**Background**

Builders of conveyors, lifts and turntables need a slow, compact drive that bolts to the machine's frame and turns a sprocket at right angles to the motor. Loads must stay put when the power goes off, and a fitter must be able to free them by hand. The product is a foot-mounted right-angle gearmotor with a built-in brake.

**Goals**

- Give 300 Nm at 10 r/min, within 15 %, running continuously for two shifts a day.
- Carry an 8 kN sideways pull at the middle of the shaft end, in any direction.
- Hold a 300 Nm load with the power off. The brake alone must be good for twice that load, with no help from friction in the gears.
- Free the brake by hand without tools, with 150 N at most. It must close again when let go, and a 200 N pull must do no harm.
- Run hanging, feet up. A fitter must be able to convert it to stand on its feet.

**Constraints**

- Output shaft: 35 k6 x 70, key 10 x 8, M12 centre thread. Its axis is 140 mm above the mounting plane and its shoulder is 85 mm from the unit's centre plane.
- Feet: four M12 bolts on 130 x 130 mm, one pair 60 mm in front of the shaft axis and the other 70 mm behind it, toward the motor.
- Second mounting face: upright, 102 mm in front of the shaft axis, with the same pattern at 40 and 170 mm above the mounting plane.
- Nothing may stand below the mounting plane.
- Size: 600 long, 320 wide and 260 mm high at most, over everything. Mass: 50 kg at most.
- Supply: 400 V, 50 Hz, three-phase, by one four-core cable 8 mm across. There is no separate feed for the brake.
- Indoors, in dust and splashed water: IP54.
- Volume: 5,000 a year.
- The maker is a gear and motor works with its own foundry. It can't grind gear flanks, and its hobbing machines cut only straight and helical teeth.

# The design

## What the loads ask for

300 Nm at 10 r/min is about 315 W at the shaft. A slow right-angle gear may lose over a third of its input, so the motor must give about 500 W. I take the next standard rating, 0.55 kW. A four-pole motor turns at about 1,360 r/min under load and gives 550 / 142 = 3.9 Nm. The ratio must be near 135.

The 8 kN side pull sizes the output shaft and its bearings. The holding load sizes the brake, and the 200 N pull sizes the hand release.

## Design decisions

**1. A helical pair drives a worm.** The pair has 20 and 64 teeth. A single-start worm turns a 42-tooth wheel, so the ratio is 3.2 x 42 = 134.4.

- *One worm stage of 134 teeth* at the same 78 mm centres would have a module below 1 and a lead angle under 2 degrees. With friction of 0.06 its efficiency is about 0.35, which gives 3.9 x 134 x 0.35 = 183 Nm. That fails.
- *The helical pair after the worm* would put 300 Nm on the large gear: about 7 kN at its 42.7 mm pitch radius. Placed first, the gear sees 3.9 x 3.2 = 12.5 Nm, or 0.3 kN, and module 1.25 is enough: about 45 MPa at the tooth root, where the steel bears over 300.

The chosen worm has a lead angle of 5.9 degrees. Its efficiency is tan 5.9 / tan(5.9 + friction angle): about 0.63 new and 0.7 run in. Output is then about 330 and 370 Nm, before losses in seals and oil.

**2. The helical pair also lifts the motor.** The worm lies 62 mm above the mounting plane. A motor on that axis, 70.5 mm in radius over its fins, would reach below the plane. The pair's 56 mm centres raise it to 118 mm, and the terminal box fits underneath. The box's lid ends 1.3 mm above the plane.

**3. The housing is one iron casting.** A housing split at the shaft would have a joint through the bearing bores. In one piece, both output bores are cut in line. The wheel goes in through a top opening of 147 x 66 mm, which its 136 mm diameter and 60 mm hub pass. Ribbed cover, gasket and eight M6 screws close it.

**4. The output shaft is C45 on two 6209 bearings.** At the start of the keyway, 28 mm from the 8 kN pull, bending is 63 MPa. Torsion at 370 Nm is 48 MPa, so the combined stress is about 104 MPa. At the shoulder, bending is 67 MPa. The notch doubles that to 134, and C45 stands about 200. The near bearing carries 8 x 175.5 / 111 = 12.6 kN from the pull, and up to 16 kN with the wheel's forces. Rated at 33 kN, it should last (33 / 16)^3 = 8.8 million turns, or 14,500 hours.

**5. The worm runs on tapered roller bearings.** Thrust is 370 / 0.0633 = 5.8 kN. A ball bearing of the same bore and outside, a 6205, should take only about half its 7.8 kN static rating as thrust. The 32205 is made for thrust, and a shim sets the end play. Its life is still to be worked out.

**6. Bronze is used only at the teeth.** The rim is CuSn12 and the hub is grey iron. The rim is shrunk on, with six M8 screws and three 8 mm dowels. The dowels alone would carry 370 Nm at 54 MPa in shear. The worm is 42CrMo4, nitrided and polished. Nitriding needs no quench, so flanks that can't be ground keep their cut shape.

**7. The brake sits on the motor shaft.** *Leaving the worm to hold the load* fails: its lead angle exceeds the friction angle of 2 to 3.5 degrees, so it can run back. *A brake on the output shaft* would need 600 Nm; a disc of this size would have to be pressed with over 22 kN. On the motor shaft, 600 / 134.4 = 4.5 Nm is enough.

Six springs of 69 N, less two return springs of 17 N, press the disc with 380 N. With two faces at 38 mm mean radius and friction of 0.35, that gives 10 Nm. With half that friction and the gap worn to 0.6 mm it still gives 4.7 Nm.

**8. The motor's own supply frees the brake.** A magnet pulls the pressure plate across a 0.3 mm gap. A rectifier in the terminal box feeds it from two motor terminals, so one cable serves both.

**9. A rocking arm frees it by hand.** The arm's heel rests on the back of the magnet body, and the arm lifts two studs in the pressure plate. The springs then push with 436 N at 33.5 mm from the heel. With the hand midway along the part of the lever outside the fan guard, 137 mm from the heel, the force is 107 N. The lever screws in by hand and is stowed in two clips on the frame.

A 200 N pull at the lever's end tries to tip the magnet body off one of its three nuts with 200 x 90 mm = 18.0 Nm. A counter spring of 255 N at 75 mm resists with 19.1 Nm.

**10. Oil suits both positions.** Feet up, the unit holds 2 L, the breather is near the top and a plug on the far side marks the level. On its feet it takes 1 L to another plug, and the breather changes places with a cover plug.

**11. Cooling and sealing.** A fan on the motor shaft blows along a finned aluminium frame. Lip seals, gaskets, closing caps and a rubber band over the brake are to keep out dust and splashes. The release studs' holes through the magnet body need seals too, which aren't in the model yet.

## Making the pieces

- **Housing, cover, shields, wheel hub, magnet body, release arm:** sand cast, then machined. They need draft and stock on the machined faces.
- **Frame, terminal box and lid:** die cast in A380, with thin walls and drafted fins.
- **Rotor cage:** die cast in A380 straight into the rotor core.
- **Shafts, worm, spacer:** turned. Shaft and worm seats are ground.
- **Helical gear and pinion:** hobbed, nitrided, bores ground.
- **Wheel rim:** bought from a worm-gear maker, who turns it from spun-cast tube and hobs the teeth. The works' own hobbers can't cut throated teeth, and milling them on five axes would take an estimated 220 minutes a wheel. That is 18,300 machine hours a year, more than two machines can give running day and night. A hob of the worm's shape, 36.5 mm across, can run at about 350 r/min in bronze, which turns the wheel at 350 / 42 = 8.3 r/min. Fed in by 0.15 mm a turn, it reaches the full 6.6 mm in 44 turns, or 5.3 minutes. With loading I allow 10.
- **Motor cores:** stamped sheets. **Winding and brake coil:** wound; the coil is then potted in epoxy.
- **Brake hub and disc carrier:** sintered, as each has one outline along its axis. **Linings:** hot pressed.
- **Pressure and damping plates:** blanked. **Fan guard:** deep drawn.
- **Fan:** moulded in PA6-GF30. **Sealing band and grommet:** pressed in NBR.
- **Tie bolts:** headed, threads rolled. **Hand lever:** cut from rod, threaded, hardened and tempered.
- **Gaskets and coil washer:** die cut. **Springs:** wound from wire. **Rectifier:** a soldered board.
- **Bought:** wheel rim, bearings, seals, caps, circlips, keys, shims, screws, studs, nuts, washers, plugs, breather, dowels and pins, lever clips, terminal board, cable gland.

## Order of assembly

1. Lay the gear in through the motor opening and slide the worm into it from the far end. Fit circlips, shim and cap.
2. Lower the wheel through the top and push the output shaft, with one bearing on it, through the wheel. Add spacer, second bearing, shims, circlips, seal and cap.
3. Fit gasket, cover and plugs.
4. Shrink the frame over the wound stator. Cast the cage, press in the shaft and balance the rotor.
5. Join flange shield, rotor, stator and brake shield with four tie bolts.
6. Build up the brake, set its gap with three lock nuts, then add band, arm, fan, guard and lever.
7. Key on the pinion, then fit and wire the terminal box.
8. Bolt the motor to the housing, fill with oil and test.

## Check against the brief

| Target | Verdict |
|---|---|
| 300 Nm | To be tested: about 330 Nm new and 370 run in, before losses in seals and oil |
| 10 r/min within 15 % | To be tested: 10.1 at 1,360 r/min, but A380 conducts worse than pure aluminium and may add slip |
| Continuous running | To be tested for heat; the life of worm bearings and wheel teeth must be calculated before release |
| 8 kN side pull | Met by the shaft: 134 MPa at its notch, of about 200; bearing life with the wheel's forces added, 14,500 hours by the sum, is to be tested, and the buyer asked if it is enough |
| Brake good for twice the load | Met: 10 Nm as set, and 4.7 with half the friction and a worn gap; 4.5 needed |
| Hand release under 150 N, no tools, closes when let go | Met: 107 N with the hand midway; the brake springs close it, and the arm's 1.5 mm of play lets the plate return fully |
| 200 N pull | To be tested: 19.1 against 18.0 Nm is a margin that a weak spring would use up, so the counter springs must be stronger. Each release washer bears about 0.5 kN on its edge, which bends it with some 600 MPa: it must be thicker |
| Feet up, or on its feet | Met, with a change of oil level and breather |
| Shaft, feet and second face | Met, as given |
| Nothing below the mounting plane | Not shown yet: 1.3 mm clear as drawn, but play in the stud holes can take 0.4; casting tolerances must be added, and the box made shallower if they use up the rest |
| 600 x 320 x 260 mm | Met: 542 x 287 x 234 with the lever fitted, and 249 high on its feet, with the breather on the cover |
| 50 kg | Estimated at 44 kg, to be weighed |
| One supply cable | Met; release at the worn gap is to be tested |
| IP54 | Not met yet: the release studs' holes need seals; then to be tested |
| 5,000 a year | To be quoted, and not costed: at 10 minutes a rim, hobbing takes about 830 machine hours a year, which one machine can give in a single shift. Before series production is released, a worm-gear maker must be found, and the price of hob and rims is to be quoted |

Three more weak spots stay open. The terminal lid faces the mounting plane, so the machine's base must stop short of it or have an opening; the buyer has to confirm that, or the box must move. The brake gap must be checked and reset by hand as the disc wears, at intervals yet to be set. The lever must be unscrewed before the fan guard comes off, and the guard needs a label that says so.

design.py (build123d, millimetres) builds the pieces and their assembly, and ends with product, the parts list, where each made piece names the folder of its shop programs. Part 1 of 3:

FILE: design.py
"""Foot-mounted helical-worm gearmotor with a spring-applied brake: 0.55 kW, 134.4 : 1, 10 r/min."""

from functools import cache
from math import acos, atan, atan2, cos, degrees, hypot, pi, radians, sin, tan

from build123d import *


DRAFT, STOCK, BLEND = 1.5, 2, 3  # sand castings: degrees from the parting, metal left for machining, inside corners
GASKET, GASKET_GAP = 0.6, 0.5  # fibre sheet as cut and as squeezed
TIGHT, SLIP = 0.01, 0.06  # a k6 bearing seat over its size, a spigot under its size
LEAD_IN, LEAD_ANGLE = 0.6, 30  # at the mouth of a bore that takes a seal, cap or spigot
UP = (Align.CENTER, Align.CENTER, Align.MIN)
DOWN = (Align.CENTER, Align.CENTER, Align.MAX)
CUT = Mode.SUBTRACT

# The three axes
OUT_Z, WORM_Z, MOTOR_Z = 140, 62, 118

# Gears: 64 / 20 x 42 / 1
PINION_TEETH, GEAR_TEETH, GEAR_MODULE, GEAR_BACKLASH = 20, 64, 1.25, 0.12
GEAR_HELIX = degrees(acos(GEAR_MODULE * (PINION_TEETH + GEAR_TEETH) / 2 / (MOTOR_Z - WORM_Z)))
GEAR_X, GEAR_W, GEAR_BORE, PINION_W, PINION_BORE = 98, 16, 20, 18, 12
WHEEL_TEETH, WORM_MODULE, WORM_HELIX, WORM_BACKLASH = 42, 3, 5.85, 0.2
WORM_LEAD = pi * WORM_MODULE / cos(radians(WORM_HELIX))
WORM_R = OUT_Z - WORM_Z - WHEEL_TEETH * WORM_LEAD / (2 * pi)
WORM_TIP, WORM_ROOT, WORM_LENGTH = WORM_R + WORM_MODULE, WORM_R - 1.25 * WORM_MODULE, 60
WORM_GAP = WORM_LEAD / 2 + WORM_BACKLASH - 2.5 * WORM_MODULE * tan(radians(20))
WHEEL_R, THROAT_R, HOB_R = 68, WORM_R - WORM_MODULE, WORM_R + 1.2 * WORM_MODULE  # the wheel's outside; its tips and its roots round the worm's axis

# Standard parts by their shaft or bore
KEYS = {12: (4, 4, 2.5, 1.8), 15: (5, 5, 3, 2.3), 20: (6, 6, 3.5, 2.8), 35: (10, 8, 5, 3.3), 48: (14, 9, 5.5, 3.8)}  # DIN 6885: wide, high, depth in shaft and hub
CLIPS = {12: (11.5, 1, 1.8), 15: (14.3, 1, 2.2), 17: (16.2, 1, 2.3), 20: (19, 1.2, 2.6),  # DIN 471: groove, thickness, widest section
         47: (49.5, 1.75, 4.4), 52: (55, 2, 4.7), 85: (88.5, 3, 7.2)}  # DIN 472
CLIP_PLAY = 0.1
OUT_BEARING, WORM_BEARING = (45, 85, 19), (25, 52, 19.25)  # 6209, 32205
FRONT_BEARING, REAR_BEARING = (17, 47, 14), (17, 40, 12)  # 6303, 6203
HEX = {4: (7, 2.8, 3.2), 5: (8, 3.5, 4.7), 6: (10, 4, 5.2), 8: (13, 5.3, 6.8)}  # across flats, head, nut
PITCH = {3: 0.5, 4: 0.7, 5: 0.8, 6: 1, 8: 1.25, 10: 1, 12: 1.75, 16: 1.5}  # M10 x 1 oil ports and lever, M16 x 1.5 cable entry
SHIM, PLUG_D, PLUG_SEAT, RUBBER_FIT = 1, 10, 16, 0.3

# Housing
TOP, FRONT, BOX_END, FLANGE_X = 221, -102, 83, 132
WALL_Y, WAIST_Y, WAIST_Z, LEDGE_Z, BOSS_Y, BOSS_R = 55, 42, 78, 157, 82, 50
FOOT_Y, FOOT_T, FOOT_END, FOOT_RELIEF, FRONT_T = 80, 20, 90, (-39, 45, 4), 15
FOOT_HOLE, FOOT_PITCH, FOOT_HOLE_X, FRONT_HOLE_Z = 13.5, 130, -60, 40  # for M12 bolts
FOOT_HOLES = [(FOOT_HOLE_X + a, s * FOOT_PITCH / 2) for a in (0, FOOT_PITCH) for s in (-1, 1)]
FRONT_HOLES = [(s * FOOT_PITCH / 2, FRONT_HOLE_Z + a) for a in (0, FOOT_PITCH) for s in (-1, 1)]
POCKET = (-50, 140, 186, 40)  # spanner room at the upper front feet: end, bottom, top, floor
WAVE_Z, WAVE_PITCH, WAVE_R, WAVE_DEEP, WAVE_X = 97, 26, 18, 3, 58
NECK_R, FLANGE_R, FLANGE_T, CONE_X = 66, 80, 12, 102
PRY_ANGLE, PRY_R, PRY_SLOT = 111, 86, (36, 20, 3)  # notches in the flange's rim, to lever the motor off
EYE_X, EYE_Z, EYE_D, EYE_T, EYE_TOP = 105, 200, 23, 12, 218
CHAMBER = (81, 125, 4, 58)  # round the helical gear: from, to, bottom, half width
ROOM_X, ROOM_Y, SUMP_Y, SUMP_Z = (-91, 76), 46, 33, 13
MOUTH_X, GEAR_ROOM, BRIDGE_X, BRIDGE_R, WORM_CORE = (-78, 69), (87, 112), (-58, 55), 33, 44
SPIGOT, STUD_CIRCLE, STUD_LENGTH, STUD_DEPTH = 100, 130, 26, 10
LEVEL_PLUG, BREATHER = (-81, 104), (102, 20)  # the level of 1 L on its feet; the breather sits where the unit needs it when it runs feet up
FAR_PLUG = (102, 50)  # the level of 2 L feet up, on the far side
OUT_SEAT = ROOM_Y + OUT_BEARING[2]
WORM_SEATS = (-80, 77)  # outer faces of the worm's bearings

# Cover
COVER_X, COVER_L, COVER_W, COVER_T, COVER_H = -6, 182, 104, 5, 11
COVER_SCREWS = [((k - 1.5) * 56, s * 44) for k in range(4) for s in (-1, 1)]
COVER_PLUGS, COVER_PLUG_Z = [(-36, -21), (12, 21)], 9
RIB_PITCH, RIB_GAPS, SCALLOP_R, SCREW_SEAT = 23, 5, 11, 16

SHAFT_D, SHAFT_L, SHOULDER, SHAFT_KEY, SHAFT_TAP = 35, 70, 85, 56, 28  # keyed shaft 35 k6 x 70, M12 centre
HUB_BORE, HUB_HALF, HUB_R, COLLAR_D, WHEEL_KEY = 48, 30, 38, 55, 56
RIM_W, RIM_WEB, RIM_R, HUB_FLANGE_R, HUB_FLANGE_T, RIM_SCREW_R = 26, 12, 54, 53, 12, 45.5
RIM_FIT, RIM_PINS, RIM_PIN_D = 0.04, (3, 30), 8  # shrink fit; dowels between the screws: how many, and the first one's angle
OUT_TURN = -2 * 360 / WHEEL_TEETH
WORM_NECK, WORM_COLLAR, WORM_COLLAR_L, WORM_END, GEAR_KEY, WORM_TAP = 21, 31, 6, 109, 14, 14

# Motor, by stations along x
SHIELD_X, FRAME_X, FRAME_L = FLANGE_X + GASKET_GAP, 171, 140
REAR_X = FRAME_X + FRAME_L
SHIELD_T, SHIELD_NECK, RING_Z, RING_R, SHIELD_L = 7, 53, 23.5, 65, FRAME_X - SHIELD_X
SPIGOT_L, SHIELD_WEB, SHIELD_HUB, SHIELD_SEAT, SHIELD_EYE = 4, (22, 29), 29, 22.5, 40
PORT_Z, PORT_R, PORT_W, LUG_W, NUT_SEAT, DIMPLE_Z = 16.5, 68, 19, 12, (76, 20), 31
TIE_R, TIE_LENGTH, TIE_THREAD, TIE_SHANK, TIE_LUG = 62, 160, 14, 4.5, 6
FRAME_BORE, BARREL_R, FIN_R, FIN_PITCH, FINS, FIN_TIP = 108, 57.5, 70.5, 11.5, 7, 1.8
LABEL, LABEL_R, LABEL_HOLES = (20, 120), 67, (30, 70, 110)  # seats for the rating plate
EJECTOR_PADS, FIN_NOTCH = (23, 75), 10
PAD_Z, PAD_L, PAD_W, PAD_X, PAD_SCREWS, WINDOW = 108, 62, 56, 73, (52, 46), (126, 16, 26)
BOND_X, BOND_Z, CLIP_HOLES, CLIP_T = 65.5, 106, LABEL_HOLES[::2], 0.5  # the frame's earth boss inside the pad; clips for the lever on the far side
FRONT_BORE, REGISTER_FIT = 106, 0.02  # the frame's bore steps down to stop the stator core; both shields are tapped in
CORE_X, CORE_L, SHRINK_FIT, STATOR_BORE, AIR_GAP, SLOTS, BARS = 201, 75, 0.09, 66, 0.3, 24, 18
SLOT = [(33.8, 2.35), (45.7, 3.85)]  # radius and half width
LINER, WEDGE, CUFF = (0.3, 0.5), 0.4, 1.5  # room round the winding: for the slot liner at teeth and floor, the wedge under the tooth tips, the liner's cuff at the rear
HEAD_L, HEAD_R, END_RING, BAR, SKEW = 25, (35, 50), (20, 32.2, 6.5), (22.4, 31.9, 3.5), 360 / SLOTS
JOURNAL, ROTOR_COLLAR, FAN_SEAT, FAN_FLAT, FAN_FIT = 22, 24, 12, 4.8, 0.08
PIN_D, PIN_L, PIN_Z = 4, 5, 90  # under the terminal box: keys the core by a groove in its back

# Brake
LUG_L, BRAKE_R, FACE_Z, REAR_SEAT, REAR_EYE, REAR_WEB, REAR_ROOM = 12, 57, 22, (-2, 11.5), 36, 14, (27, 43)
LEVER_ANGLE, BRAKE_STUD_R, LEAD_R, LEAD_D, SLEEVE_D, SLEEVE_HOLE, PULL_R = 60, 50, 49, 7, 6, 5.8, 16.5
LINING, CARRIER_T, DISC_R, LINING_R = 3, 5, 44, 32
SPLINES, SPLINE_R, SPLINE_W, SPLINE_PLAY, HUB_L, BRAKE_BORE, HUB_KEY = 12, (14, 16.5), 4, 0.15, 12, 15, 10
PLATE_R, PLATE_T, PLATE_BORE, DAMPER_T, BRAKE_GAP = 55, 5.6, 23, 0.3, 0.3
BODY_L, GROOVE, SPRING_R, POCKET_D, POCKET_L = 30, (22, 43, 24), 50, 8.5, 18
COIL_R, COIL_L, BRAKE_SEAL = (23, 42), 22, (14, 24, 7)
COIL_Z = GROOVE[2] - GASKET - COIL_L
ARM_T, ARM_HEEL, ARM_W, ARM_TAIL, ARM_BORE, RELEASE_PLAY, TAIL_W, WASHER_D = 15, 26, 54, 50, 19, 1.5, 18, 15
LEVER_D, LEVER_L, LEVER_THREAD, LEVER_HOLE = 10, 115, 15, (5, 107)
SPRING_D, BRAKE_WIRE, RETURN_WIRE, BAND_L, BAND_T, BAND_STRETCH = 8, 1.3, 0.8, 28, 1.5, 1.2
COUNTER_D, COUNTER_WIRE, NOTCH_W = 10, 2, 12  # springs that hold the coil body against its nuts, through notches in the plates
BRAKE_STUD, BRAKE_STUD_DEPTH, PULL_STUD, GUIDE_D, GUIDE_L, GUIDE_DEPTH, GUIDE_ROOM = 65, 10, 65, 5, 30, 10, 7
DISC_X = REAR_X + FACE_Z
DISC_T = CARRIER_T + 2 * LINING
HUB_X = DISC_X - 4  # the pressure plate stays clear of it until the disc has worn by 3
PLATE_X = DISC_X + DISC_T
BODY_X = PLATE_X + PLATE_T + DAMPER_T + BRAKE_GAP
ARM_X = BODY_X + BODY_L
WASHER_X = ARM_X + ARM_T + RELEASE_PLAY
ARM_POCKET = DISC_T - RELEASE_PLAY

# Fan and guard
FAN_X, FAN_R, FAN_HUB, FAN_RIM, FAN_H, FAN_WALL, BLADES = 410, 61, 18, -8, 21, 2, 9
FAN_BLEND = FAN_WALL / 2  # at the roots of blades and hub
GUARD_L, GUARD_T, GUARD_CONE, GUARD_END_R, GUARD_BEND, GUARD_SCREW_Z = 129, 1, 17, 52, 8, 6.5
GRILLE, GRILLE_PITCH, GRILLE_R, LEVER_SLOT = 7, 9, 44, (79, 22, 11.5)
GRILLE_HOLES = [((i + j / 2) * GRILLE_PITCH, j * GRILLE_PITCH * sin(pi / 3)) for i in range(-6, 7) for j in range(-6, 7) if (i * i + i * j + j * j) ** 0.5 * GRILLE_PITCH < GRILLE_R]

# Terminal box, seen from its lid
BOX_X, BOX_L, BOX_W, BOX_H, BOX_WALL, BOX_SHOULDER, BOX_CORNER = 296, 122, 112, 34, 3, 8, 8
LID_T, LID_H, LID_LIP, SEAL_T, SEAL_GAP = 3, 8, 2, 1, 0.85
BOX_Z = MOTOR_Z - PAD_X - SEAL_GAP
LID_SCREWS = [(a * (BOX_L / 2 - 6), b * (BOX_W / 2 - 6)) for a in (-1, 1) for b in (-1, 1)]
PAD_AT = FRAME_X + PAD_Z - BOX_X
BOX_SCREWS = [(PAD_AT + a * PAD_SCREWS[0] / 2, b * PAD_SCREWS[1] / 2) for a in (-1, 1) for b in (-1, 1)]
WINDOW_AT = FRAME_X + WINDOW[0] - BOX_X
POST_Z, BLOCK_AT, RECTIFIER_AT, EARTH_AT, BOND_AT, GLAND_AT = 12, -30, 33, (33, -41), (5, -41), (-23, 16)
BLOCK, BLOCK_PITCH, BLOCK_COLLAR, BLOCK_STUD_L = (50, 32, 10), 18, 1, 12  # one pitch both ways, so that the links fit for star and delta
BLOCK_SCREWS = [(BLOCK_AT + s * BLOCK_PITCH / 2, 0) for s in (-1, 1)]
BLOCK_STUDS = {name: ((1 - k) * BLOCK_PITCH, side * BLOCK_PITCH / 2)  # IEC 60034-8; the line row faces the gland
               for side, row in ((-1, "U1 V1 W1"), (1, "W2 U2 V2")) for k, name in enumerate(row.split())}
RECTIFIER, RECTIFIER_HOLES, FUSE_AT = (46, 64, 1.6), [(0, -27), (0, 27)], (2, -17)
TERMINALS = [(-16, 21 - 7.5 * k) for k in range(5)]  # line, coil start, coil tap, coil end, line
RECTIFIER_SCREWS = [(RECTIFIER_AT + x, y) for x, y in RECTIFIER_HOLES]
POSTS = [*BLOCK_SCREWS, *RECTIFIER_SCREWS, EARTH_AT, BOND_AT]

# Wiring
MOTOR_A, BRAKE_A = 1.75, 0.21  # amps in a phase and in the brake coil
RING_T, CABLE_D, GRIP = 0.8, 8, 0.2  # ring lugs, links and their washers; the 4G1.5 supply; how tight rubber is on what it holds
FEEDS = {"U1": 1, "V1": 5}  # studs that feed the rectifier, and its poles
LOWER_SEAT = BLOCK[2] + BLOCK_COLLAR  # for the winding's lugs, under nuts of their own
UPPER_SEAT = LOWER_SEAT + RING_T + HEX[4][2]  # for links, feeds and supply
GROMMET_LIP, GROMMET_RIM = (0.8, 0.5, 1), (1.2, 1)  # past the window: how far, land and lead-in; how far and how thick
GROMMET_HOLES = {"line": (-2, -6, 5.2), "star": (-2, 6, 5.2), "brake": (3, 0, 3.3), "bond": (4, -7, 3)}  # from the window's middle, and the size of what passes
SLEEVE_X = (REAR_X - SPIGOT_L - 1, BODY_X + 1)  # the brake leads' tube stands out past the edges of shield and coil body


# ---------------------------------------------------------------- shapes that several pieces share

def outline(points):
    """A face through (u, v) corners; a third number rounds that corner."""
    with BuildSketch() as face:
        Polygon(*[p[:2] for p in points], align=None)
        for u, v, radius in (p for p in points if len(p) > 2):
            fillet(face.vertices().sort_by_distance((u, v, 0))[0], radius)
    found = face.sketch.face()
    return found if found.normal_at().Z > 0 else -found


def turned(*points):
    """A solid of revolution about Z through (radius, z) corners."""
    with BuildPart() as part:
        with BuildSketch(Plane.XZ):
            add(outline(points))
        revolve(axis=Axis.Z)
    return part.part


def ring(bore, outside, length, z=0):
    return turned((bore / 2, z), (outside / 2, z), (outside / 2, z + length), (bore / 2, z + length))


def drawn(points, half_width, edge=0):
    """An (x, z) outline drawn both ways from the parting y = 0 with draft, its side edges rounded."""
    with BuildPart() as part:
        with BuildSketch(Plane.XZ):
            add(outline(points))
        extrude(amount=half_width, taper=DRAFT)
        if edge:
            fillet(part.faces().sort_by(Axis.Y)[0].edges(), edge)
        mirror(about=Plane.XZ)
    return part.part


def lengthwise(half, length=300):
    """A (y, z) section, given by its half, that runs both ways along x."""
    with BuildPart() as part:
        with BuildSketch(Plane.YZ):
            add(outline(half + [(-p[0], *p[1:]) for p in reversed(half)]))
        extrude(amount=length, both=True)
    return part.part


def tap_depths(grip, d):
    """Thread and hole for a screw that enters by grip."""
    return grip + 1.5 * PITCH[d], grip + 3.5 * PITCH[d]


def tapped(d, grip):
    """A blind tapped hole down from z = 0, ending in the drill's point."""
    (thread, hole), core = tap_depths(grip, d), (d - PITCH[d]) / 2
    return turned((0, 0), (d / 2, 0), (d / 2, -thread), (core, -thread), (core, -hole), (0, -hole - core * tan(radians(20))))


def drilled_blind(d, depth):
    """A plain hole down from z = 0, ending in the drill's point."""
    return turned((0, 0), (d / 2, 0), (d / 2, -depth), (0, -depth - d / 2 * tan(radians(20))))


def keyseat(d, length, z):
    """The closed keyway in a shaft along Z, on its +X side."""
    with BuildPart() as part:
        with BuildSketch(Plane.YZ.offset(d / 2 - KEYS[d][2])):
            with Locations((0, z)):
                SlotOverall(length, KEYS[d][0], rotation=90)
        extrude(amount=KEYS[d][1])
    return part.part


def keyed_bore(d, z0, z1, edge=0.5):
    with BuildPart() as part:
        add(turned((0, z0), (d / 2 + edge, z0), (d / 2, z0 + edge), (d / 2, z1 - edge), (d / 2 + edge, z1), (0, z1)))
        with Locations((0, 0, z0)):
            Box(d / 2 + KEYS[d][3], KEYS[d][0], z1 - z0, align=(Align.MIN, Align.CENTER, Align.MIN))
    return part.part


def clip_groove(d, z, way):
    """The circlip groove whose flank next to the held part is at z; way is the side that the clip lies on."""
    groove, width = CLIPS[d][0], CLIPS[d][1] + CLIP_PLAY
    return ring(*sorted((groove, d + (2 if groove < d else -2))), width, min(z, z + way * width))


def centre_hole(z, way):
    """DIN 332 centre in a shaft's end at z; way points into the shaft."""
    return turned((0, z), (2, z), (0, z + way * 2 / tan(radians(30))))


def lead_in(d, z, way):
    """The chamfer at a bore's mouth at z; way points into the bore."""
    deep = z + way * LEAD_IN / tan(radians(LEAD_ANGLE))
    return turned((0, z), (d / 2 + LEAD_IN, z), (d / 2, deep), (0, deep))


def tip_radius(teeth, module, helix):
    return module * (teeth / 2 / cos(radians(helix)) + 1)


def toothed(teeth, module, helix, width, backlash):
    """Involute helical teeth, 20 degrees, centred on z = 0, where one tooth points along +X."""
    pitch = tip_radius(teeth, module, helix) - module
    tip, root = pitch + module, pitch - 1.25 * module
    base = pitch * cos(atan(tan(radians(20)) / cos(radians(helix))))
    involute = lambda r: tan(a := acos(min(base / r, 1))) - a
    half = lambda r: pi / 2 / teeth - backlash / 2 / pitch + involute(pitch) - involute(r)
    twist = width * tan(radians(helix)) / pitch
    at = lambda r, a: (r * cos(a - twist / 2), r * sin(a - twist / 2))
    radii = (root, pitch - 0.3 * module, pitch + 0.4 * module, tip)
    with BuildSketch(Plane.XY.offset(-width / 2)) as section:
        with BuildLine():
            for k in range(teeth):
                a, step = 2 * pi * k / teeth, 2 * pi / teeth
                Spline(*[at(r, a - half(r)) for r in radii])
                Line(at(tip, a - half(tip)), at(tip, a + half(tip)))
                Spline(*[at(r, a + half(r)) for r in radii])
                Line(at(root, a + half(root)), at(root, a + step - half(root)))
        make_face()
    return Solid.extrude_linear_with_rotation(section.sketch.face(), (0, 0, -width / 2), (0, 0, width), degrees(twist))


def around(radius, count, start=0):
    return [(radius * cos(a := radians(start + 360 * k / count)), radius * sin(a)) for k in range(count)]


MOTOR = Location((0, 0, MOTOR_Z), (0, 90, 0))  # z along the motor, x downward
WORM = Location((0, 0, WORM_Z), (0, 90, 0))
OUTPUT = Location((0, 0, OUT_Z), (90, 0, 0))
FLIP = Rot(180, 0, 0)


# ---------------------------------------------------------------- gear unit

@cache
def housing_casting():
    """The outside of the housing as it leaves the sand, parted at y = 0."""
    over, (relief_from, relief_to, relief_h) = STOCK + 1.5, FOOT_RELIEF
    front, wall, far = FRONT - over, FRONT + 3, 2 * TOP
    with BuildPart() as pocket:
        with BuildSketch(Plane.XZ.offset(POCKET[3])):
            add(outline([(FRONT - 20, POCKET[1]), (POCKET[0], POCKET[1], 8), (POCKET[0], POCKET[2], 14), (FRONT - 20, POCKET[2])]))
        extrude(amount=WALL_Y - POCKET[3] + 2, taper=-8)
        fillet(pocket.faces().sort_by(Axis.Y)[-1].edges(), 4)
    with BuildPart() as wave:
        with Locations(Location((WAVE_X, WAVE_DEEP - WALL_Y - WAVE_R, 0), (0, 90, 0))):
            add(turned((0, -WAVE_R), (WAVE_R, -WAVE_R, WAVE_R - 2), (WAVE_R, FLANGE_X), (0, FLANGE_X)))
    with BuildPart() as front_feet:
        add(drawn([(-far, -far), (FRONT + FRONT_T + 2, -far), (FRONT + FRONT_T + 2, far), (-far, far)], FOOT_Y + 1))
        add(lengthwise([(FOOT_Y, -10), (FOOT_Y, 62, 10), (WALL_Y - 5, 94), (WALL_Y - 5, 128), (FOOT_Y, 154, 6), (FOOT_Y, 188, 6), (WALL_Y - 5, TOP - 2)]), mode=Mode.INTERSECT)
    with BuildPart() as eye:
        with BuildSketch(Plane.XZ):
            add(outline([(BOX_END - 8, LEDGE_Z), (FLANGE_X - 3, LEDGE_Z), (FLANGE_X - 3, EYE_TOP, 22), (BOX_END - 8, EYE_TOP)]))
            with Locations((EYE_X, EYE_Z)):
                Circle(EYE_D / 2, mode=CUT)
        extrude(amount=EYE_T / 2, taper=2 * DRAFT)
        fillet(eye.faces().sort_by(Axis.Y)[0].edges(), 2)
        mirror(about=Plane.XZ)
    with BuildPart() as part:
        # Box, neck, waist and bottom feet
        add(drawn([(-far, -10), (FOOT_END + 2, -10), (FOOT_END + 2, WAIST_Z - 6), (CONE_X + 13, WAIST_Z - 6), (CONE_X + 13, LEDGE_Z),
                   (BOX_END + 1.5, LEDGE_Z, 10), (BOX_END + 1.5, far), (-far, far)], FOOT_Y + 1))
        add(MOTOR * turned((0, BOX_END - 5), (NECK_R + 5, BOX_END - 5), (NECK_R + 5, BOX_END), (NECK_R, BOX_END + 5, 6), (NECK_R, CONE_X + 12), (0, CONE_X + 12)))
        add(lengthwise([(FOOT_Y, -10), (FOOT_Y, FOOT_T, 3), (WAIST_Y, FOOT_T + 1, 6), (WAIST_Y, WAIST_Z - 8, 6), (WALL_Y, WAIST_Z, 5), (WALL_Y, TOP + 10)]), mode=Mode.INTERSECT)
        for hollow in (pocket.part, *[Pos(0, 0, WAVE_Z + k * WAVE_PITCH) * wave.part for k in range(3)]):
            add([hollow, hollow.mirror(Plane.XZ)], mode=CUT)
        add(front_feet.part)
        add(eye.part)
        # Bearing bosses, gear chamber and motor flange
        boss = OUTPUT * turned((0, SUMP_Y), (BOSS_R + 11, SUMP_Y), (BOSS_R + 10.5, WALL_Y - 0.4), (BOSS_R + 5, WALL_Y + 0.8, 6), (BOSS_R - 0.5, BOSS_Y + STOCK), (0, BOSS_Y + STOCK))
        add([boss, boss.mirror(Plane.XZ)])
        x0, x1, z0, half = CHAMBER
        add(drawn([(x0 - 1, z0 - 1, 8), (x1 + 1, z0 - 1, 8), (x1 + 1, WAIST_Z + 3, 8), (x0 - 1, WAIST_Z + 3, 8)], half, 5))
        add(MOTOR * turned((0, CONE_X - 4), (WALL_Y - 4, CONE_X - 4), (FLANGE_R, FLANGE_X - FLANGE_T, 5), (FLANGE_R, FLANGE_X + 10), (0, FLANGE_X + 10)))
        # Draft and stock on sole, front, top and flange, with the reliefs between the feet
        add(drawn([(front, -over), (relief_from - 4, -over), (relief_from + 2, relief_h - 2), (relief_to - 2, relief_h - 2), (relief_to + 4, -over),
                   (FLANGE_X + over, -over), (FLANGE_X + over, TOP + over), (wall + 2, TOP + over), (front, 192), (front, 148), (wall, 142), (wall, 102), (front, 96)],
                  BOSS_Y + 5), mode=Mode.INTERSECT)
        # Blends on one half: front feet, gear chamber, spanner pocket, eye and neck
        split(bisect_by=Plane.XZ)
        back, crest = FRONT + FRONT_T, MOTOR_Z + NECK_R
        for x, y, z in ((back, FOOT_PITCH / 2, FOOT_T), (x0, WAIST_Y, WAIST_Z / 2), (x1, WAIST_Y, WORM_Z - 12), (back, POCKET[3], LEDGE_Z), (-BOSS_R - 8, POCKET[3], LEDGE_Z),
                        (CONE_X, EYE_T / 2, crest), (EYE_X + 4, SUMP_Y, crest - 9)):
            fillet(part.edges().sort_by_distance((x, -y, z))[0], BLEND)
        mirror(about=Plane.XZ)
    return part.part


@cache
def housing_room():
    """What the core leaves free inside, out past each opening."""
    (x0, x1), (g0, g1), (m0, m1), (b0, b1) = ROOM_X, GEAR_ROOM, MOUTH_X, BRIDGE_X
    low, high, roof, reach = WORM_Z - BRIDGE_R, WORM_Z + BRIDGE_R, TOP - 20, 25
    with BuildPart() as part:
        add(drawn([(x0, SUMP_Z, 5), (g0 + 8, SUMP_Z), (g0 + 8, low), (b1, low, 6), (b1, high, 6), (g1, high), (g1, MOTOR_Z + 48, 5), (x1, MOTOR_Z + 48, 5), (x1, roof, 5),
                   (m1, roof + 7, 5), (m1, TOP + reach), (m0, TOP + reach), (m0, roof + 7, 5), (x0, roof - 7, 5), (x0, high, 5), (b0, high, 6), (b0, low, 6), (x0, low, 5)], SUMP_Y, 3))
        add(drawn([(x0 + 1, high + 1, 5), (b0 + 2, high + 1, 5), (b0 + 2, WAIST_Z + 7, 5), (b1 - 2, WAIST_Z + 7, 5), (b1 - 2, high + 1, 5), (g0, high + 1, 5), (g0, SUMP_Z - 3, 5),
                   (g1 + 0.5, SUMP_Z - 3, 5), (g1 + 0.5, LEDGE_Z - 5, 5), (x1 - 1, LEDGE_Z - 5, 5), (x1 - 1, roof - 1, 5), (POCKET[0] + 6, roof - 1, 5), (POCKET[0] + 6, POCKET[1] - 8, 5),
                   (x0 + 1, POCKET[1] - 8, 5)], ROOM_Y, 3))
        add(MOTOR * ring(0, SPIGOT - 2 * STOCK, FLANGE_X + reach - g1 + 3, g1 - 3))
        add(WORM * ring(0, WORM_CORE, g0 + 5 - FRONT + reach, FRONT - reach))
        add(OUTPUT * ring(0, OUT_BEARING[1] - 2 * STOCK, 2 * BOSS_Y + 2 * STOCK, -BOSS_Y - STOCK))
    return part.part


def make_housing():
    with BuildPart() as part:
        add(housing_casting())
        add(housing_room(), mode=CUT)
        with Locations(((FRONT + FLANGE_X) / 2, 0, 0)):
            Box(FLANGE_X - FRONT, 2 * BOSS_Y, TOP, align=UP, mode=Mode.INTERSECT)
        # Output bores in line, for 6209 bearings and DIN 472 circlips
        add(OUTPUT * ring(0, OUT_BEARING[1], 2 * BOSS_Y, -BOSS_Y), mode=CUT)
        add([OUTPUT * clip_groove(OUT_BEARING[1], s * (OUT_SEAT + SHIM), s) for s in (-1, 1)], mode=CUT)
        # Worm bores in line, for 32205 bearings
        add(WORM * ring(0, WORM_BEARING[1], WORM_SEATS[1] - FRONT, FRONT), mode=CUT)
        add(WORM * clip_groove(WORM_BEARING[1], WORM_SEATS[0] - SHIM, -1), mode=CUT)
        # Motor spigot and studs
        add(MOTOR * ring(0, SPIGOT, 2 * SPIGOT_L, FLANGE_X - 2 * SPIGOT_L), mode=CUT)
        add([MOTOR * Pos(x, y, FLANGE_X) * tapped(8, STUD_DEPTH) for x, y in around(STUD_CIRCLE / 2, 4)], mode=CUT)
        with BuildSketch(Plane(MOTOR).offset(FLANGE_X)):
            with Locations(*[Rot(0, 0, s * PRY_ANGLE) * Pos(PRY_R, 0) for s in (-1, 1)]):
                SlotOverall(*PRY_SLOT[:2], rotation=90)
        extrude(amount=-PRY_SLOT[2], mode=CUT)
        add([*[OUTPUT * lead_in(OUT_BEARING[1], s * BOSS_Y, -s) for s in (-1, 1)], WORM * lead_in(WORM_BEARING[1], FRONT, 1), MOTOR * lead_in(SPIGOT, FLANGE_X, -1)], mode=CUT)
        add([Pos(COVER_X + x, y, TOP) * tapped(6, 10.5) for x, y in COVER_SCREWS], mode=CUT)
        add([Pos(x, y) * ring(0, FOOT_HOLE, FOOT_T + 2) for x, y in FOOT_HOLES], mode=CUT)
        add([Location((FRONT, y, z), (0, 90, 0)) * ring(0, FOOT_HOLE, FRONT_T + 2) for y, z in FRONT_HOLES], mode=CUT)
        # Oil ports M10 x 1 with their seats
        for (x, z), face, side in ((LEVEL_PLUG, WALL_Y, -1), (BREATHER, CHAMBER[3], -1), (FAR_PLUG, CHAMBER[3], 1)):
            add(Location((x, side * (face - 1), z), (-90 * side, 0, 0)) * turned((0, 5), (PLUG_SEAT / 2, 5), (PLUG_SEAT / 2, 0), (PLUG_D / 2, 0), (PLUG_D / 2, -14), (0, -14)), mode=CUT)
    return part.part


def cover_casting():
    with BuildPart() as part:
        with BuildSketch():
            RectangleRounded(COVER_L, COVER_W, 8)
        extrude(amount=COVER_H, taper=2 * DRAFT)
        fillet(part.faces().sort_by(Axis.Z)[-1].edges(), 2)
        with BuildSketch(Plane.XZ):
            with GridLocations(RIB_PITCH, 1, RIB_GAPS, 1):
                add(outline([(-3, COVER_T + 1.5, 3), (3, COVER_T + 1.5, 3), (9, COVER_H + 1), (-9, COVER_H + 1)]))
        extrude(amount=COVER_W, both=True, mode=CUT)
        add([Pos(x, y) * turned((0, COVER_T + 1.5), (SCALLOP_R, COVER_T + 1.5, 2.5), (SCALLOP_R + 2, COVER_H + 1), (0, COVER_H + 1)) for x, y in COVER_SCREWS], mode=CUT)
        with Locations(*[(x, y, COVER_T) for x, y in COVER_PLUGS]):
            Cone(PLUG_SEAT / 2 + 3.5, PLUG_SEAT / 2 + 2.5, COVER_PLUG_Z + 1.5 - COVER_T, align=UP)
    return part.part


def make_cover():
    with BuildPart() as part:
        add(cover_casting())
        with Locations(*[(x, y, COVER_H) for x, y in COVER_SCREWS]):
            CounterBoreHole(3.3, SCREW_SEAT / 2, COVER_H - COVER_T)
        with Locations(*[(x, y, COVER_H) for x, y in COVER_PLUGS]):
            CounterBoreHole(PLUG_D / 2, PLUG_SEAT / 2, COVER_H - COVER_PLUG_Z)
    return part.part


def make_cover_gasket():
    with BuildPart() as part:
        with BuildSketch():
            RectangleRounded(COVER_L, COVER_W, 8)
            RectangleRounded(MOUTH_X[1] - MOUTH_X[0] + 4, 2 * SUMP_Y + 2, 4, mode=CUT)
            with Locations(*COVER_SCREWS):
                Circle(3.3, mode=CUT)
        extrude(amount=GASKET)
    return part.part


def make_flange_gasket():
    with BuildPart() as part:
        add(ring(SPIGOT + 1, 2 * FLANGE_R - 1, GASKET))
        with PolarLocations(STUD_CIRCLE / 2, 4):
            Hole(4.5)
    return part.part


def output_profile():
    """(radius, z) along the output shaft, from its capped end."""
    seat, hub, r, end = (OUT_BEARING[0] + TIGHT) / 2, (HUB_BORE + 2 * TIGHT) / 2, (SHAFT_D + TIGHT) / 2, SHOULDER + SHAFT_L
    return [(seat - 1, -OUT_SEAT), (seat, 1 - OUT_SEAT), (seat, 1 - HUB_HALF), (hub - 1, 1 - HUB_HALF), (hub, 2 - HUB_HALF), (hub, HUB_HALF), (COLLAR_D / 2, HUB_HALF),
            (COLLAR_D / 2, ROOM_Y), (seat, ROOM_Y), (seat, SHOULDER - 2), (seat - 1, SHOULDER), (r, SHOULDER, 1.6), (r, end - 1), (r - 1, end)]


def make_output_shaft():
    end = SHOULDER + SHAFT_L
    with BuildPart() as part:
        add(turned((0, -OUT_SEAT), *output_profile(), (7.5, end), (6, end - 1.5), (0, end - 1.5)))
        add(Pos(0, 0, end) * tapped(12, SHAFT_TAP - 3), mode=CUT)
        add(centre_hole(-OUT_SEAT, 1), mode=CUT)
        add([keyseat(SHAFT_D, SHAFT_KEY, SHOULDER + SHAFT_L / 2), keyseat(HUB_BORE, WHEEL_KEY, 0)], mode=CUT)
    return part.part


def make_spacer():
    return ring(OUT_BEARING[0] + 0.2, COLLAR_D, ROOM_Y - HUB_HALF)


def hub_profile():
    face, back, spigot = RIM_WEB / 2, RIM_WEB / 2 + HUB_FLANGE_T, HUB_R + RIM_FIT / 2
    return [(HUB_R - 5, -HUB_HALF), (HUB_R - 5, -face - 1), (spigot - 1, -face - 1), (spigot, -face), (spigot, face), (HUB_FLANGE_R, face),
            (HUB_FLANGE_R, back), (HUB_R - 5, back), (HUB_R - 5, HUB_HALF)]


def make_wheel_hub():
    with BuildPart() as part:
        add(turned((0, -HUB_HALF), *hub_profile(), (0, HUB_HALF)))
        add(keyed_bore(HUB_BORE, -HUB_HALF, HUB_HALF), mode=CUT)
        with PolarLocations(RIM_SCREW_R, 6):
            Hole(4.2)
        with PolarLocations(RIM_SCREW_R, *RIM_PINS):
            Hole(RIM_PIN_D / 2)
    return part.part


def rim_profile(side):
    """The recess on one side of the bronze rim, and half of its bore."""
    return [(RIM_R, side * RIM_W / 2), (RIM_R, side * RIM_WEB / 2), (HUB_R + 0.5, side * RIM_WEB / 2), (HUB_R, side * (RIM_WEB / 2 - 0.5))]


def wheel_flank(r, z, side):
    """The angle at which a hob of the worm's shape, rolled through the wheel, leaves the flank of the tooth on +X."""
    centres, pitch, angles = OUT_Z - WORM_Z, OUT_Z - WORM_Z - WORM_R, []
    for a in (radians(k / 10) for k in range(-350, 351)):
        toward = centres - r * cos(a)
        if (reach := hypot(toward, z)) <= HOB_R:
            groove = WORM_LEAD * (atan2(z, toward) / (2 * pi) + side / 4) + side * (reach - WORM_R) * tan(radians(20))
            angles.append(a - (r * sin(a) - groove) / pitch)
    return min(angles) if side > 0 else max(angles)


def wheel_gap():
    """One gap between two teeth, which wraps the worm and touches it along a line."""
    at, sections = lambda r, a: (r * cos(a), r * sin(a)), []
    for z in (k * (RIM_W + 1) / 8 for k in range(-4, 5)):
        root = OUT_Z - WORM_Z - (HOB_R ** 2 - z * z) ** 0.5 + TIGHT
        radii = [root + share * (WHEEL_R + 0.2 - root) for share in (0, 0.08, 0.2, 0.4, 0.7, 1)]
        near, far = [[at(r, wheel_flank(r, z, side) + turn) for r in radii] for side, turn in ((1, 0), (-1, 2 * pi / WHEEL_TEETH))]
        with BuildSketch(Plane.XY.offset(z)) as section:
            with BuildLine():
                Spline(*near)
                Line(near[-1], far[-1])
                Spline(*far[::-1])
                Line(far[0], near[0])
            make_face()
        sections.append(section.sketch.face())
    return loft(sections)


def make_wheel_rim():
    gap = wheel_gap()
    with BuildPart() as part:
        add(turned((WHEEL_R, -RIM_W / 2), *rim_profile(-1), *rim_profile(1)[::-1], (WHEEL_R, RIM_W / 2)))
        Torus(OUT_Z - WORM_Z, THROAT_R, mode=CUT)
        with PolarLocations(0, WHEEL_TEETH):
            add(gap, mode=CUT)
        with PolarLocations(RIM_SCREW_R, 6):
            Hole(4)
        with PolarLocations(RIM_SCREW_R, *RIM_PINS):
            Hole(RIM_PIN_D / 2)
    return part.part


def worm_profile():
    """(radius, z) along the worm shaft, from the capped end."""
    (z0, z1), seat, neck, collar, half = WORM_SEATS, (WORM_BEARING[0] + TIGHT) / 2, WORM_NECK / 2, WORM_COLLAR / 2, WORM_LENGTH / 2
    c0, c1, gear, slope = z0 + WORM_BEARING[2], z1 - WORM_BEARING[2], (GEAR_BORE - 2 * TIGHT) / 2, 2 * (collar - neck)  # the gear slides on by hand
    return [(seat - 1, z0), (seat, z0 + 1), (seat, c0), (collar, c0), (collar, c0 + WORM_COLLAR_L), (neck, c0 + WORM_COLLAR_L + slope), (neck, -half - 6), (WORM_TIP, -half + 1.5),
            (WORM_TIP, half - 1.5), (neck, half + 6), (neck, c1 - WORM_COLLAR_L - slope), (collar, c1 - WORM_COLLAR_L), (collar, c1), (seat, c1),
            (seat, GEAR_X - GEAR_W / 2 - 0.5), (seat - 0.5, GEAR_X - GEAR_W / 2), (gear, GEAR_X - GEAR_W / 2), (gear, WORM_END - 0.5), (gear - 0.5, WORM_END)]


def make_worm_shaft():
    high = WORM_TIP + 0.5
    wide = WORM_GAP / 2 + (high - WORM_ROOT) * tan(radians(20))
    with BuildPart() as groove:
        with BuildSketch(Plane.XZ):
            add(outline([(WORM_ROOT, -WORM_GAP / 2), (high, -wide), (high, wide), (WORM_ROOT, WORM_GAP / 2)]))
        sweep(path=Edge.make_helix(WORM_LEAD, WORM_LEAD, WORM_R), is_frenet=True)
    with BuildPart() as part:
        add(turned((0, WORM_SEATS[0]), *worm_profile(), (0, WORM_END)).rotate(Axis.Z, 90))
        for turn in range(-4, 4):  # one start, right hand
            add(Location((0, 0, turn * WORM_LEAD), (0, 0, 180)) * groove.part, mode=CUT)
        add([keyseat(GEAR_BORE, GEAR_KEY, GEAR_X), centre_hole(WORM_END, -1)], mode=CUT)
        add([Pos(0, 0, WORM_SEATS[0]) * FLIP * cut for cut in (tapped(8, WORM_TAP), turned((0, 0), (5, 0), (0, -5)))], mode=CUT)  # M8 centre, to draw the shaft out by
        add(clip_groove(GEAR_BORE, GEAR_X + GEAR_W / 2, 1), mode=CUT)
    return part.part


def make_helical_gear():
    with BuildPart() as part:
        add(toothed(GEAR_TEETH, GEAR_MODULE, GEAR_HELIX, GEAR_W, GEAR_BACKLASH))
        add(keyed_bore(GEAR_BORE, -GEAR_W / 2, GEAR_W / 2), mode=CUT)
    return part.part


def make_pinion():
    with BuildPart() as part:
        add(toothed(PINION_TEETH, GEAR_MODULE, -GEAR_HELIX, PINION_W, GEAR_BACKLASH))
        add(keyed_bore(PINION_BORE, -PINION_W / 2, PINION_W / 2), mode=CUT)
    return part.part


# ---------------------------------------------------------------- motor

def shield_lugs(top):
    """Four bosses in the neck of the flange shield, which run on as lugs for the tie bolts."""
    with BuildPart() as part:
        for width, end in ((PORT_W, RING_Z + 3), (LUG_W, top)):
            with BuildSketch(Plane.XY.offset(SHIELD_T)):
                with PolarLocations(PORT_R - 8, 4):
                    RectangleRounded(18, width + 1, 2)
            extrude(amount=end - SHIELD_T, taper=DRAFT)
    return part.part


def make_flange_shield():
    (web0, web1), front, rear, seat = SHIELD_WEB, -SPIGOT_L, SHIELD_L + SPIGOT_L, FRONT_BEARING[1] / 2
    spigot, register = (SPIGOT - SLIP) / 2, (FRONT_BORE + REGISTER_FIT) / 2
    with BuildPart() as part:
        add(turned((seat + 0.5, front), (SHIELD_HUB, front), (SHIELD_HUB + 1, web0, 3), (spigot - 5, web0, 3), (spigot - 4, front), (spigot - 0.5, front), (spigot, front + 0.5), (spigot, 0),
                   (FLANGE_R, 0), (FLANGE_R, SHIELD_T + 1), (SHIELD_NECK, SHIELD_T + 1, 3), (SHIELD_NECK, RING_Z, 3), (RING_R + 0.4, RING_Z), (RING_R, SHIELD_L),
                   (register, SHIELD_L), (register, rear - 0.5), (register - 0.5, rear), (register - 3.5, rear), (register - 4, web1, 3), (SHIELD_EYE / 2, web1),
                   (SHIELD_EYE / 2, SHIELD_SEAT), (seat, SHIELD_SEAT), (seat, front + 0.5)))
        add(shield_lugs(SHIELD_L))
        add(clip_groove(FRONT_BEARING[1], SHIELD_SEAT - FRONT_BEARING[2], -1), mode=CUT)
        with Locations(*[(x, y, SHIELD_T) for x, y in around(NUT_SEAT[0], 4, 45)]):
            Cylinder(NUT_SEAT[1], 6, align=UP, mode=CUT)
        with Locations(*[(x, y, SHIELD_T) for x, y in around(STUD_CIRCLE / 2, 4, 45)]):
            Cylinder(4.5, SHIELD_T, align=DOWN, mode=CUT)
        add([Pos(x, y, SHIELD_L) * tapped(5, TIE_LENGTH - FRAME_L - LUG_L) for x, y in around(TIE_R, 4)], mode=CUT)
        add(Rot(0, 0, -45) * Location((RING_R, 0, DIMPLE_Z), (0, 90, 0)) * ring(0, 5, 3, -1.5), mode=CUT)  # marks the place for a condensate drain
        add(Location((PORT_R, 0, PORT_Z), (0, 90, 0)) * turned((0, 5), (PLUG_SEAT / 2, 5), (PLUG_SEAT / 2, 0), (PLUG_D / 2, 0), (PLUG_D / 2, -12), (4.5, -12), (4.5, -27), (0, -27)), mode=CUT)
    return part.part


def frame_casting(stock=0):
    """The finned frame before it is bored; +x is toward the terminal box."""
    last, (l0, l1), lean = (FINS - 1) / 2 * FIN_PITCH, LABEL, tan(radians(DRAFT))
    with BuildPart() as seats:
        add(turned((LABEL_R, l0 + 1), (FIN_R + 1, l0 - 1), (FIN_R + 1, l1 + 1), (LABEL_R, l1 - 1)))
        with Locations((0, FIN_R), (0, -FIN_R)):
            Box(2 * last - FIN_PITCH, FIN_R, 3 * FRAME_L, mode=Mode.INTERSECT)
    with BuildPart() as notches:
        add(turned((LABEL_R - 2, -1), (FIN_R + 1, -1), (FIN_R + 1, FIN_NOTCH + 6), (LABEL_R - 2, FIN_NOTCH)))
        with GridLocations(2 * last, 2 * FIN_R, 2, 2):
            Box(5, FIN_R - 20, 3 * FRAME_L, mode=Mode.INTERSECT)
    with BuildPart() as lands:
        add(turned((BARREL_R - 1, -stock), (TIE_R + 6, -stock), (TIE_R + 6, TIE_LUG - 0.5), (BARREL_R - 1, TIE_LUG + 0.5)))
        add([turned((BARREL_R - 1, z - 2), (BARREL_R + 1, z), (BARREL_R + 1, z + 18), (BARREL_R - 1, z + 20)) for z in EJECTOR_PADS])
        with BuildSketch(Plane.XY.offset(-1)):
            with PolarLocations(0, 4):
                add(outline([(last + 4, last + 4), (FIN_R, last + 5), (FIN_R, FIN_R), (last + 5, FIN_R)]))
        extrude(amount=FRAME_L, mode=Mode.INTERSECT)
    with BuildPart() as pad:
        with BuildSketch(Plane.YZ.offset(PAD_X + stock)):
            with Locations((0, PAD_Z)):
                RectangleRounded(PAD_W, PAD_L, 5)
        extrude(amount=-24, taper=-DRAFT)
    with BuildPart() as hollow:
        with BuildSketch(Plane.YZ.offset(PAD_X + 1)):
            with Locations((0, PAD_Z)):
                Rectangle(PAD_W - 6, PAD_L - 6)
                with GridLocations(PAD_SCREWS[1], PAD_SCREWS[0], 2, 2):
                    Circle(3.8, mode=CUT)
        extrude(amount=-24, taper=DRAFT)
        Cylinder(BARREL_R, FRAME_L, align=UP, mode=CUT)
    with BuildPart() as part:
        with BuildSketch(Plane.XY.offset(-stock)) as section:
            with PolarLocations(0, 4):
                for k in range(FINS):
                    y = k * FIN_PITCH - last
                    tip = (FIN_R ** 2 - y * y) ** 0.5
                    add(outline([(tip - 20, y - FIN_TIP / 2 - 20 * lean), (tip + 1, y - FIN_TIP / 2 + lean), (tip + 1, y + FIN_TIP / 2 - lean), (tip - 20, y + FIN_TIP / 2 + 20 * lean)]))
            Circle(BARREL_R)
            Circle(FIN_R, mode=Mode.INTERSECT)
            fillet([v for v in section.vertices() if Vector(v).length > LABEL_R and abs(v.Y) > 0.1], FIN_TIP / 4)
        extrude(amount=FRAME_L + 2 * stock)
        for side in (-1, 1):
            add([Location((0, side * (BARREL_R - 2), z), (-90 * side, 0, 0)) * turned((0, 0), (3.5, 0), (3, FIN_R - BARREL_R), (0, FIN_R - BARREL_R)) for z in LABEL_HOLES])
        add([seats.part, notches.part], mode=CUT)
        add(lands.part)
        add(pad.part)
        add(hollow.part, mode=CUT)
        add(Location((BARREL_R - 1, 0, BOND_Z), (0, 90, 0)) * turned((0, 0), (4.5, 0), (4, BOND_X + stock - BARREL_R + 1), (0, BOND_X + stock - BARREL_R + 1)))
    return part.part


def frame_bore():
    """(radius, z) from the rear: the brake shield's register and the core's seat, a shoulder, the flange shield's register."""
    r, front, step = FRAME_BORE / 2, FRONT_BORE / 2, CORE_X - FRAME_X
    return [(r + 0.5, FRAME_L), (r, FRAME_L - 0.5), (r, step), (front, step), (front, 0.5), (front + 0.5, 0)]


def make_frame():
    with BuildPart() as part:
        add(frame_casting())
        add(turned((0, FRAME_L), *frame_bore(), (0, 0)), mode=CUT)
        add([Pos(x, y) * ring(0, 5.5, TIE_LUG + 1) for x, y in around(TIE_R, 4, 45)], mode=CUT)
        add([Location((0, side * LABEL_R, z), (-90 * side, 0, 0)) * turned((0, 1), (1.25, 1), (1.25, -6), (0, -6.5)) for z in LABEL_HOLES for side in (-1, 1)], mode=CUT)
        add([Location((0, LABEL_R, z), (-90, 0, 0)) * tapped(3, 4.5) for z in CLIP_HOLES], mode=CUT)
        add([Location((PAD_X, y, PAD_Z + x - PAD_AT), (0, 90, 0)) * tapped(4, 8) for x, y in BOX_SCREWS], mode=CUT)
        add(Location((BOND_X, 0, BOND_Z), (0, 90, 0)) * tapped(4, 6.5), mode=CUT)
        with BuildSketch(Plane.YZ.offset(PAD_X)):
            with Locations((0, WINDOW[0])):
                SlotOverall(WINDOW[2], WINDOW[1])
        extrude(amount=-22, mode=CUT)
        add(Location((BARREL_R, 0, PIN_Z), (0, 90, 0)) * ring(0, PIN_D, PIN_L + 1, -PIN_L), mode=CUT)
    return part.part


def make_tie_bolt():
    r, tip = TIE_SHANK / 2, -TIE_LENGTH
    with BuildPart() as part:
        add(turned((0, tip), (2.5, tip), (2.5, tip + TIE_THREAD), (r, tip + TIE_THREAD), (r, 0, 0.25), (4.25, 0), (4.25, 5, 0.4), (0, 5)))
        with BuildSketch(Plane.XY.offset(5)):
            RegularPolygon(2, 6, major_radius=False)
        extrude(amount=-2.8, mode=CUT)
    return part.part


def stator_slots(side=0, floor=0, wedge=0):
    """The slots of the core, or what is left of them inside liner and wedge."""
    (r0, w0), (r1, w1) = SLOT
    flare = (w1 - w0) / (r1 - r0)
    r0, w0, r1, w1 = r0 + wedge, w0 + wedge * flare - side, r1 - floor, w1 - floor * flare - side
    with BuildSketch() as slots:
        with PolarLocations(0, SLOTS, 180 / SLOTS):
            add(outline([(r0, -w0), (r1, -w1, 2), (r1, w1, 2), (r0, w0)]))
    return slots.sketch

def make_stator_core(stock=0):
    with BuildPart() as part:
        with BuildSketch():
            Circle((FRAME_BORE + SHRINK_FIT) / 2 + stock)
            Circle(STATOR_BORE / 2, mode=CUT)
            add(stator_slots(), mode=CUT)
            with PolarLocations(STATOR_BORE / 2, SLOTS, 180 / SLOTS):
                Rectangle(4, 2.2, mode=CUT)
            with Locations((BARREL_R, 0)):  # the groove that runs onto the frame's pin
                RectangleRounded(2 * PIN_L + 0.8, PIN_D + 0.3, 0.4, mode=CUT)
        extrude(amount=CORE_L)
    return part.part


def make_winding():
    """All three phases, as the room that they fill."""
    r0, r1 = HEAD_R
    with BuildPart() as part:
        with BuildSketch():
            add(stator_slots(*LINER, WEDGE))  # liners and wedges are left as free room
        extrude(amount=CORE_L + CUFF)
        for z, way, cuff in ((0, -1, 0), (CORE_L, 1, CUFF)):  # the front head is varnished onto the core
            add(turned((SLOT[0][0] + WEDGE - 0.2, z + cuff), (r1 - 3, z + cuff), (r1, z + way * 6), (r1, z + way * HEAD_L, 6), (r0, z + way * HEAD_L, 6)))
    return part.part


def rotor_bars():
    """Skewed by one slot of the stator."""
    with BuildSketch() as slots:
        with PolarLocations((BAR[0] + BAR[1]) / 2, BARS):
            SlotOverall(BAR[1] - BAR[0], BAR[2])
    return [Solid.extrude_linear_with_rotation(slot, (0, 0, 0), (0, 0, CORE_L), SKEW) for slot in slots.faces()]


def make_rotor_core(stock=0):
    with BuildPart() as part:
        add(ring(JOURNAL - 2 * stock, STATOR_BORE - 2 * AIR_GAP + 2 * stock, CORE_L))
        add(rotor_bars(), mode=CUT)
    return part.part


def make_cage():
    r0, r1, high = END_RING
    with BuildPart() as part:
        add(rotor_bars())
        for z, way in ((0, -1), (CORE_L, 1)):
            add(turned((r0, z), (r1, z), (r1 - 0.5, z + way * high, 1), (r0 + 0.5, z + way * high, 1)))
    return part.part


def rotor_stations():
    """Shoulders along the rotor shaft, from the front of its core: pinion, front bearing, rear bearing, brake hub, fan."""
    return [x - CORE_X for x in (GEAR_X + PINION_W / 2, SHIELD_X + SHIELD_SEAT, REAR_X + REAR_SEAT[0], HUB_X, FAN_X)]


def rotor_profile():
    pinion, front, rear, hub, fan = rotor_stations()
    a, b, c, d, e = [(size + TIGHT) / 2 for size in (PINION_BORE + TIGHT, FRONT_BEARING[0], BRAKE_BORE + TIGHT, FAN_SEAT - 3 * TIGHT, JOURNAL + 5 * TIGHT)]
    start, end, body, collar, seal = pinion - PINION_W - 3, fan + FAN_HUB + 3, JOURNAL / 2 - 0.5, ROTOR_COLLAR / 2, BRAKE_SEAL[0] / 2
    return [(a - 0.5, start), (a, start + 0.5), (a, pinion), (b - 0.5, pinion), (b, pinion + 1.5), (b, front), (body, front), (body, -3), (e, -1), (e, CORE_L), (collar, CORE_L),
            (collar, rear), (b, rear), (b, hub - 0.3), (b - 0.3, hub), (c, hub), (c, hub + HUB_L + 3), (seal, hub + HUB_L + 4), (seal, fan), (d, fan), (d, end - 0.5), (d - 0.5, end)]


def rotor_grooves():
    """Circlip grooves: shaft size, working flank, side of the clip."""
    pinion, front, _, hub, fan = rotor_stations()
    return [(PINION_BORE, pinion - PINION_W, -1), (FRONT_BEARING[0], front - FRONT_BEARING[2], -1), (BRAKE_BORE, hub + HUB_L, 1), (FAN_SEAT, fan + FAN_HUB, 1)]


def make_rotor_shaft():
    (pinion, _, _, hub, fan), profile = rotor_stations(), rotor_profile()
    start, end = profile[0][1], profile[-1][1]
    with BuildPart() as part:
        add(turned((0, start), *profile, (0, end)))
        add([clip_groove(*groove) for groove in rotor_grooves()], mode=CUT)
        add([keyseat(PINION_BORE, GEAR_KEY, pinion - PINION_W / 2), keyseat(BRAKE_BORE, HUB_KEY, hub + HUB_L / 2), centre_hole(start, 1), centre_hole(end, -1)], mode=CUT)
        with Locations((FAN_FLAT, 0, fan + 1)):
            Box(FAN_SEAT, FAN_SEAT, 2 * FAN_HUB, align=(Align.MIN, Align.CENTER, Align.MIN), mode=CUT)
    return part.part


# ---------------------------------------------------------------- brake; +x is toward the terminal box, and on arm and guard toward the hand lever

TIE_START = 45 - LEVER_ANGLE
STUD_START = LEVER_ANGLE + 20  # one stud close beside the lever, so that two springs keep the coil body from tipping
BRAKE_STUDS, GUIDE_PINS, BRAKE_SPRINGS = around(BRAKE_STUD_R, 3, STUD_START), around(BRAKE_STUD_R, 3, STUD_START - 20), around(SPRING_R, 6, STUD_START + 20)
PULL_STUDS, ARM_HOLES = around(PULL_R, 2, LEVER_ANGLE + 90), around(PULL_R, 2, 90)


def brake_lugs(stock=0):
    reach = FIN_R + STOCK + 0.5
    with BuildPart() as part:
        with BuildSketch(Plane.XY.offset(LUG_L + stock)):
            with PolarLocations((BRAKE_R - 6 + reach) / 2, 4, 45):
                RectangleRounded(reach - BRAKE_R + 6, 15, 2)
        extrude(amount=-LUG_L - 2 * stock, taper=DRAFT)
    return part.part
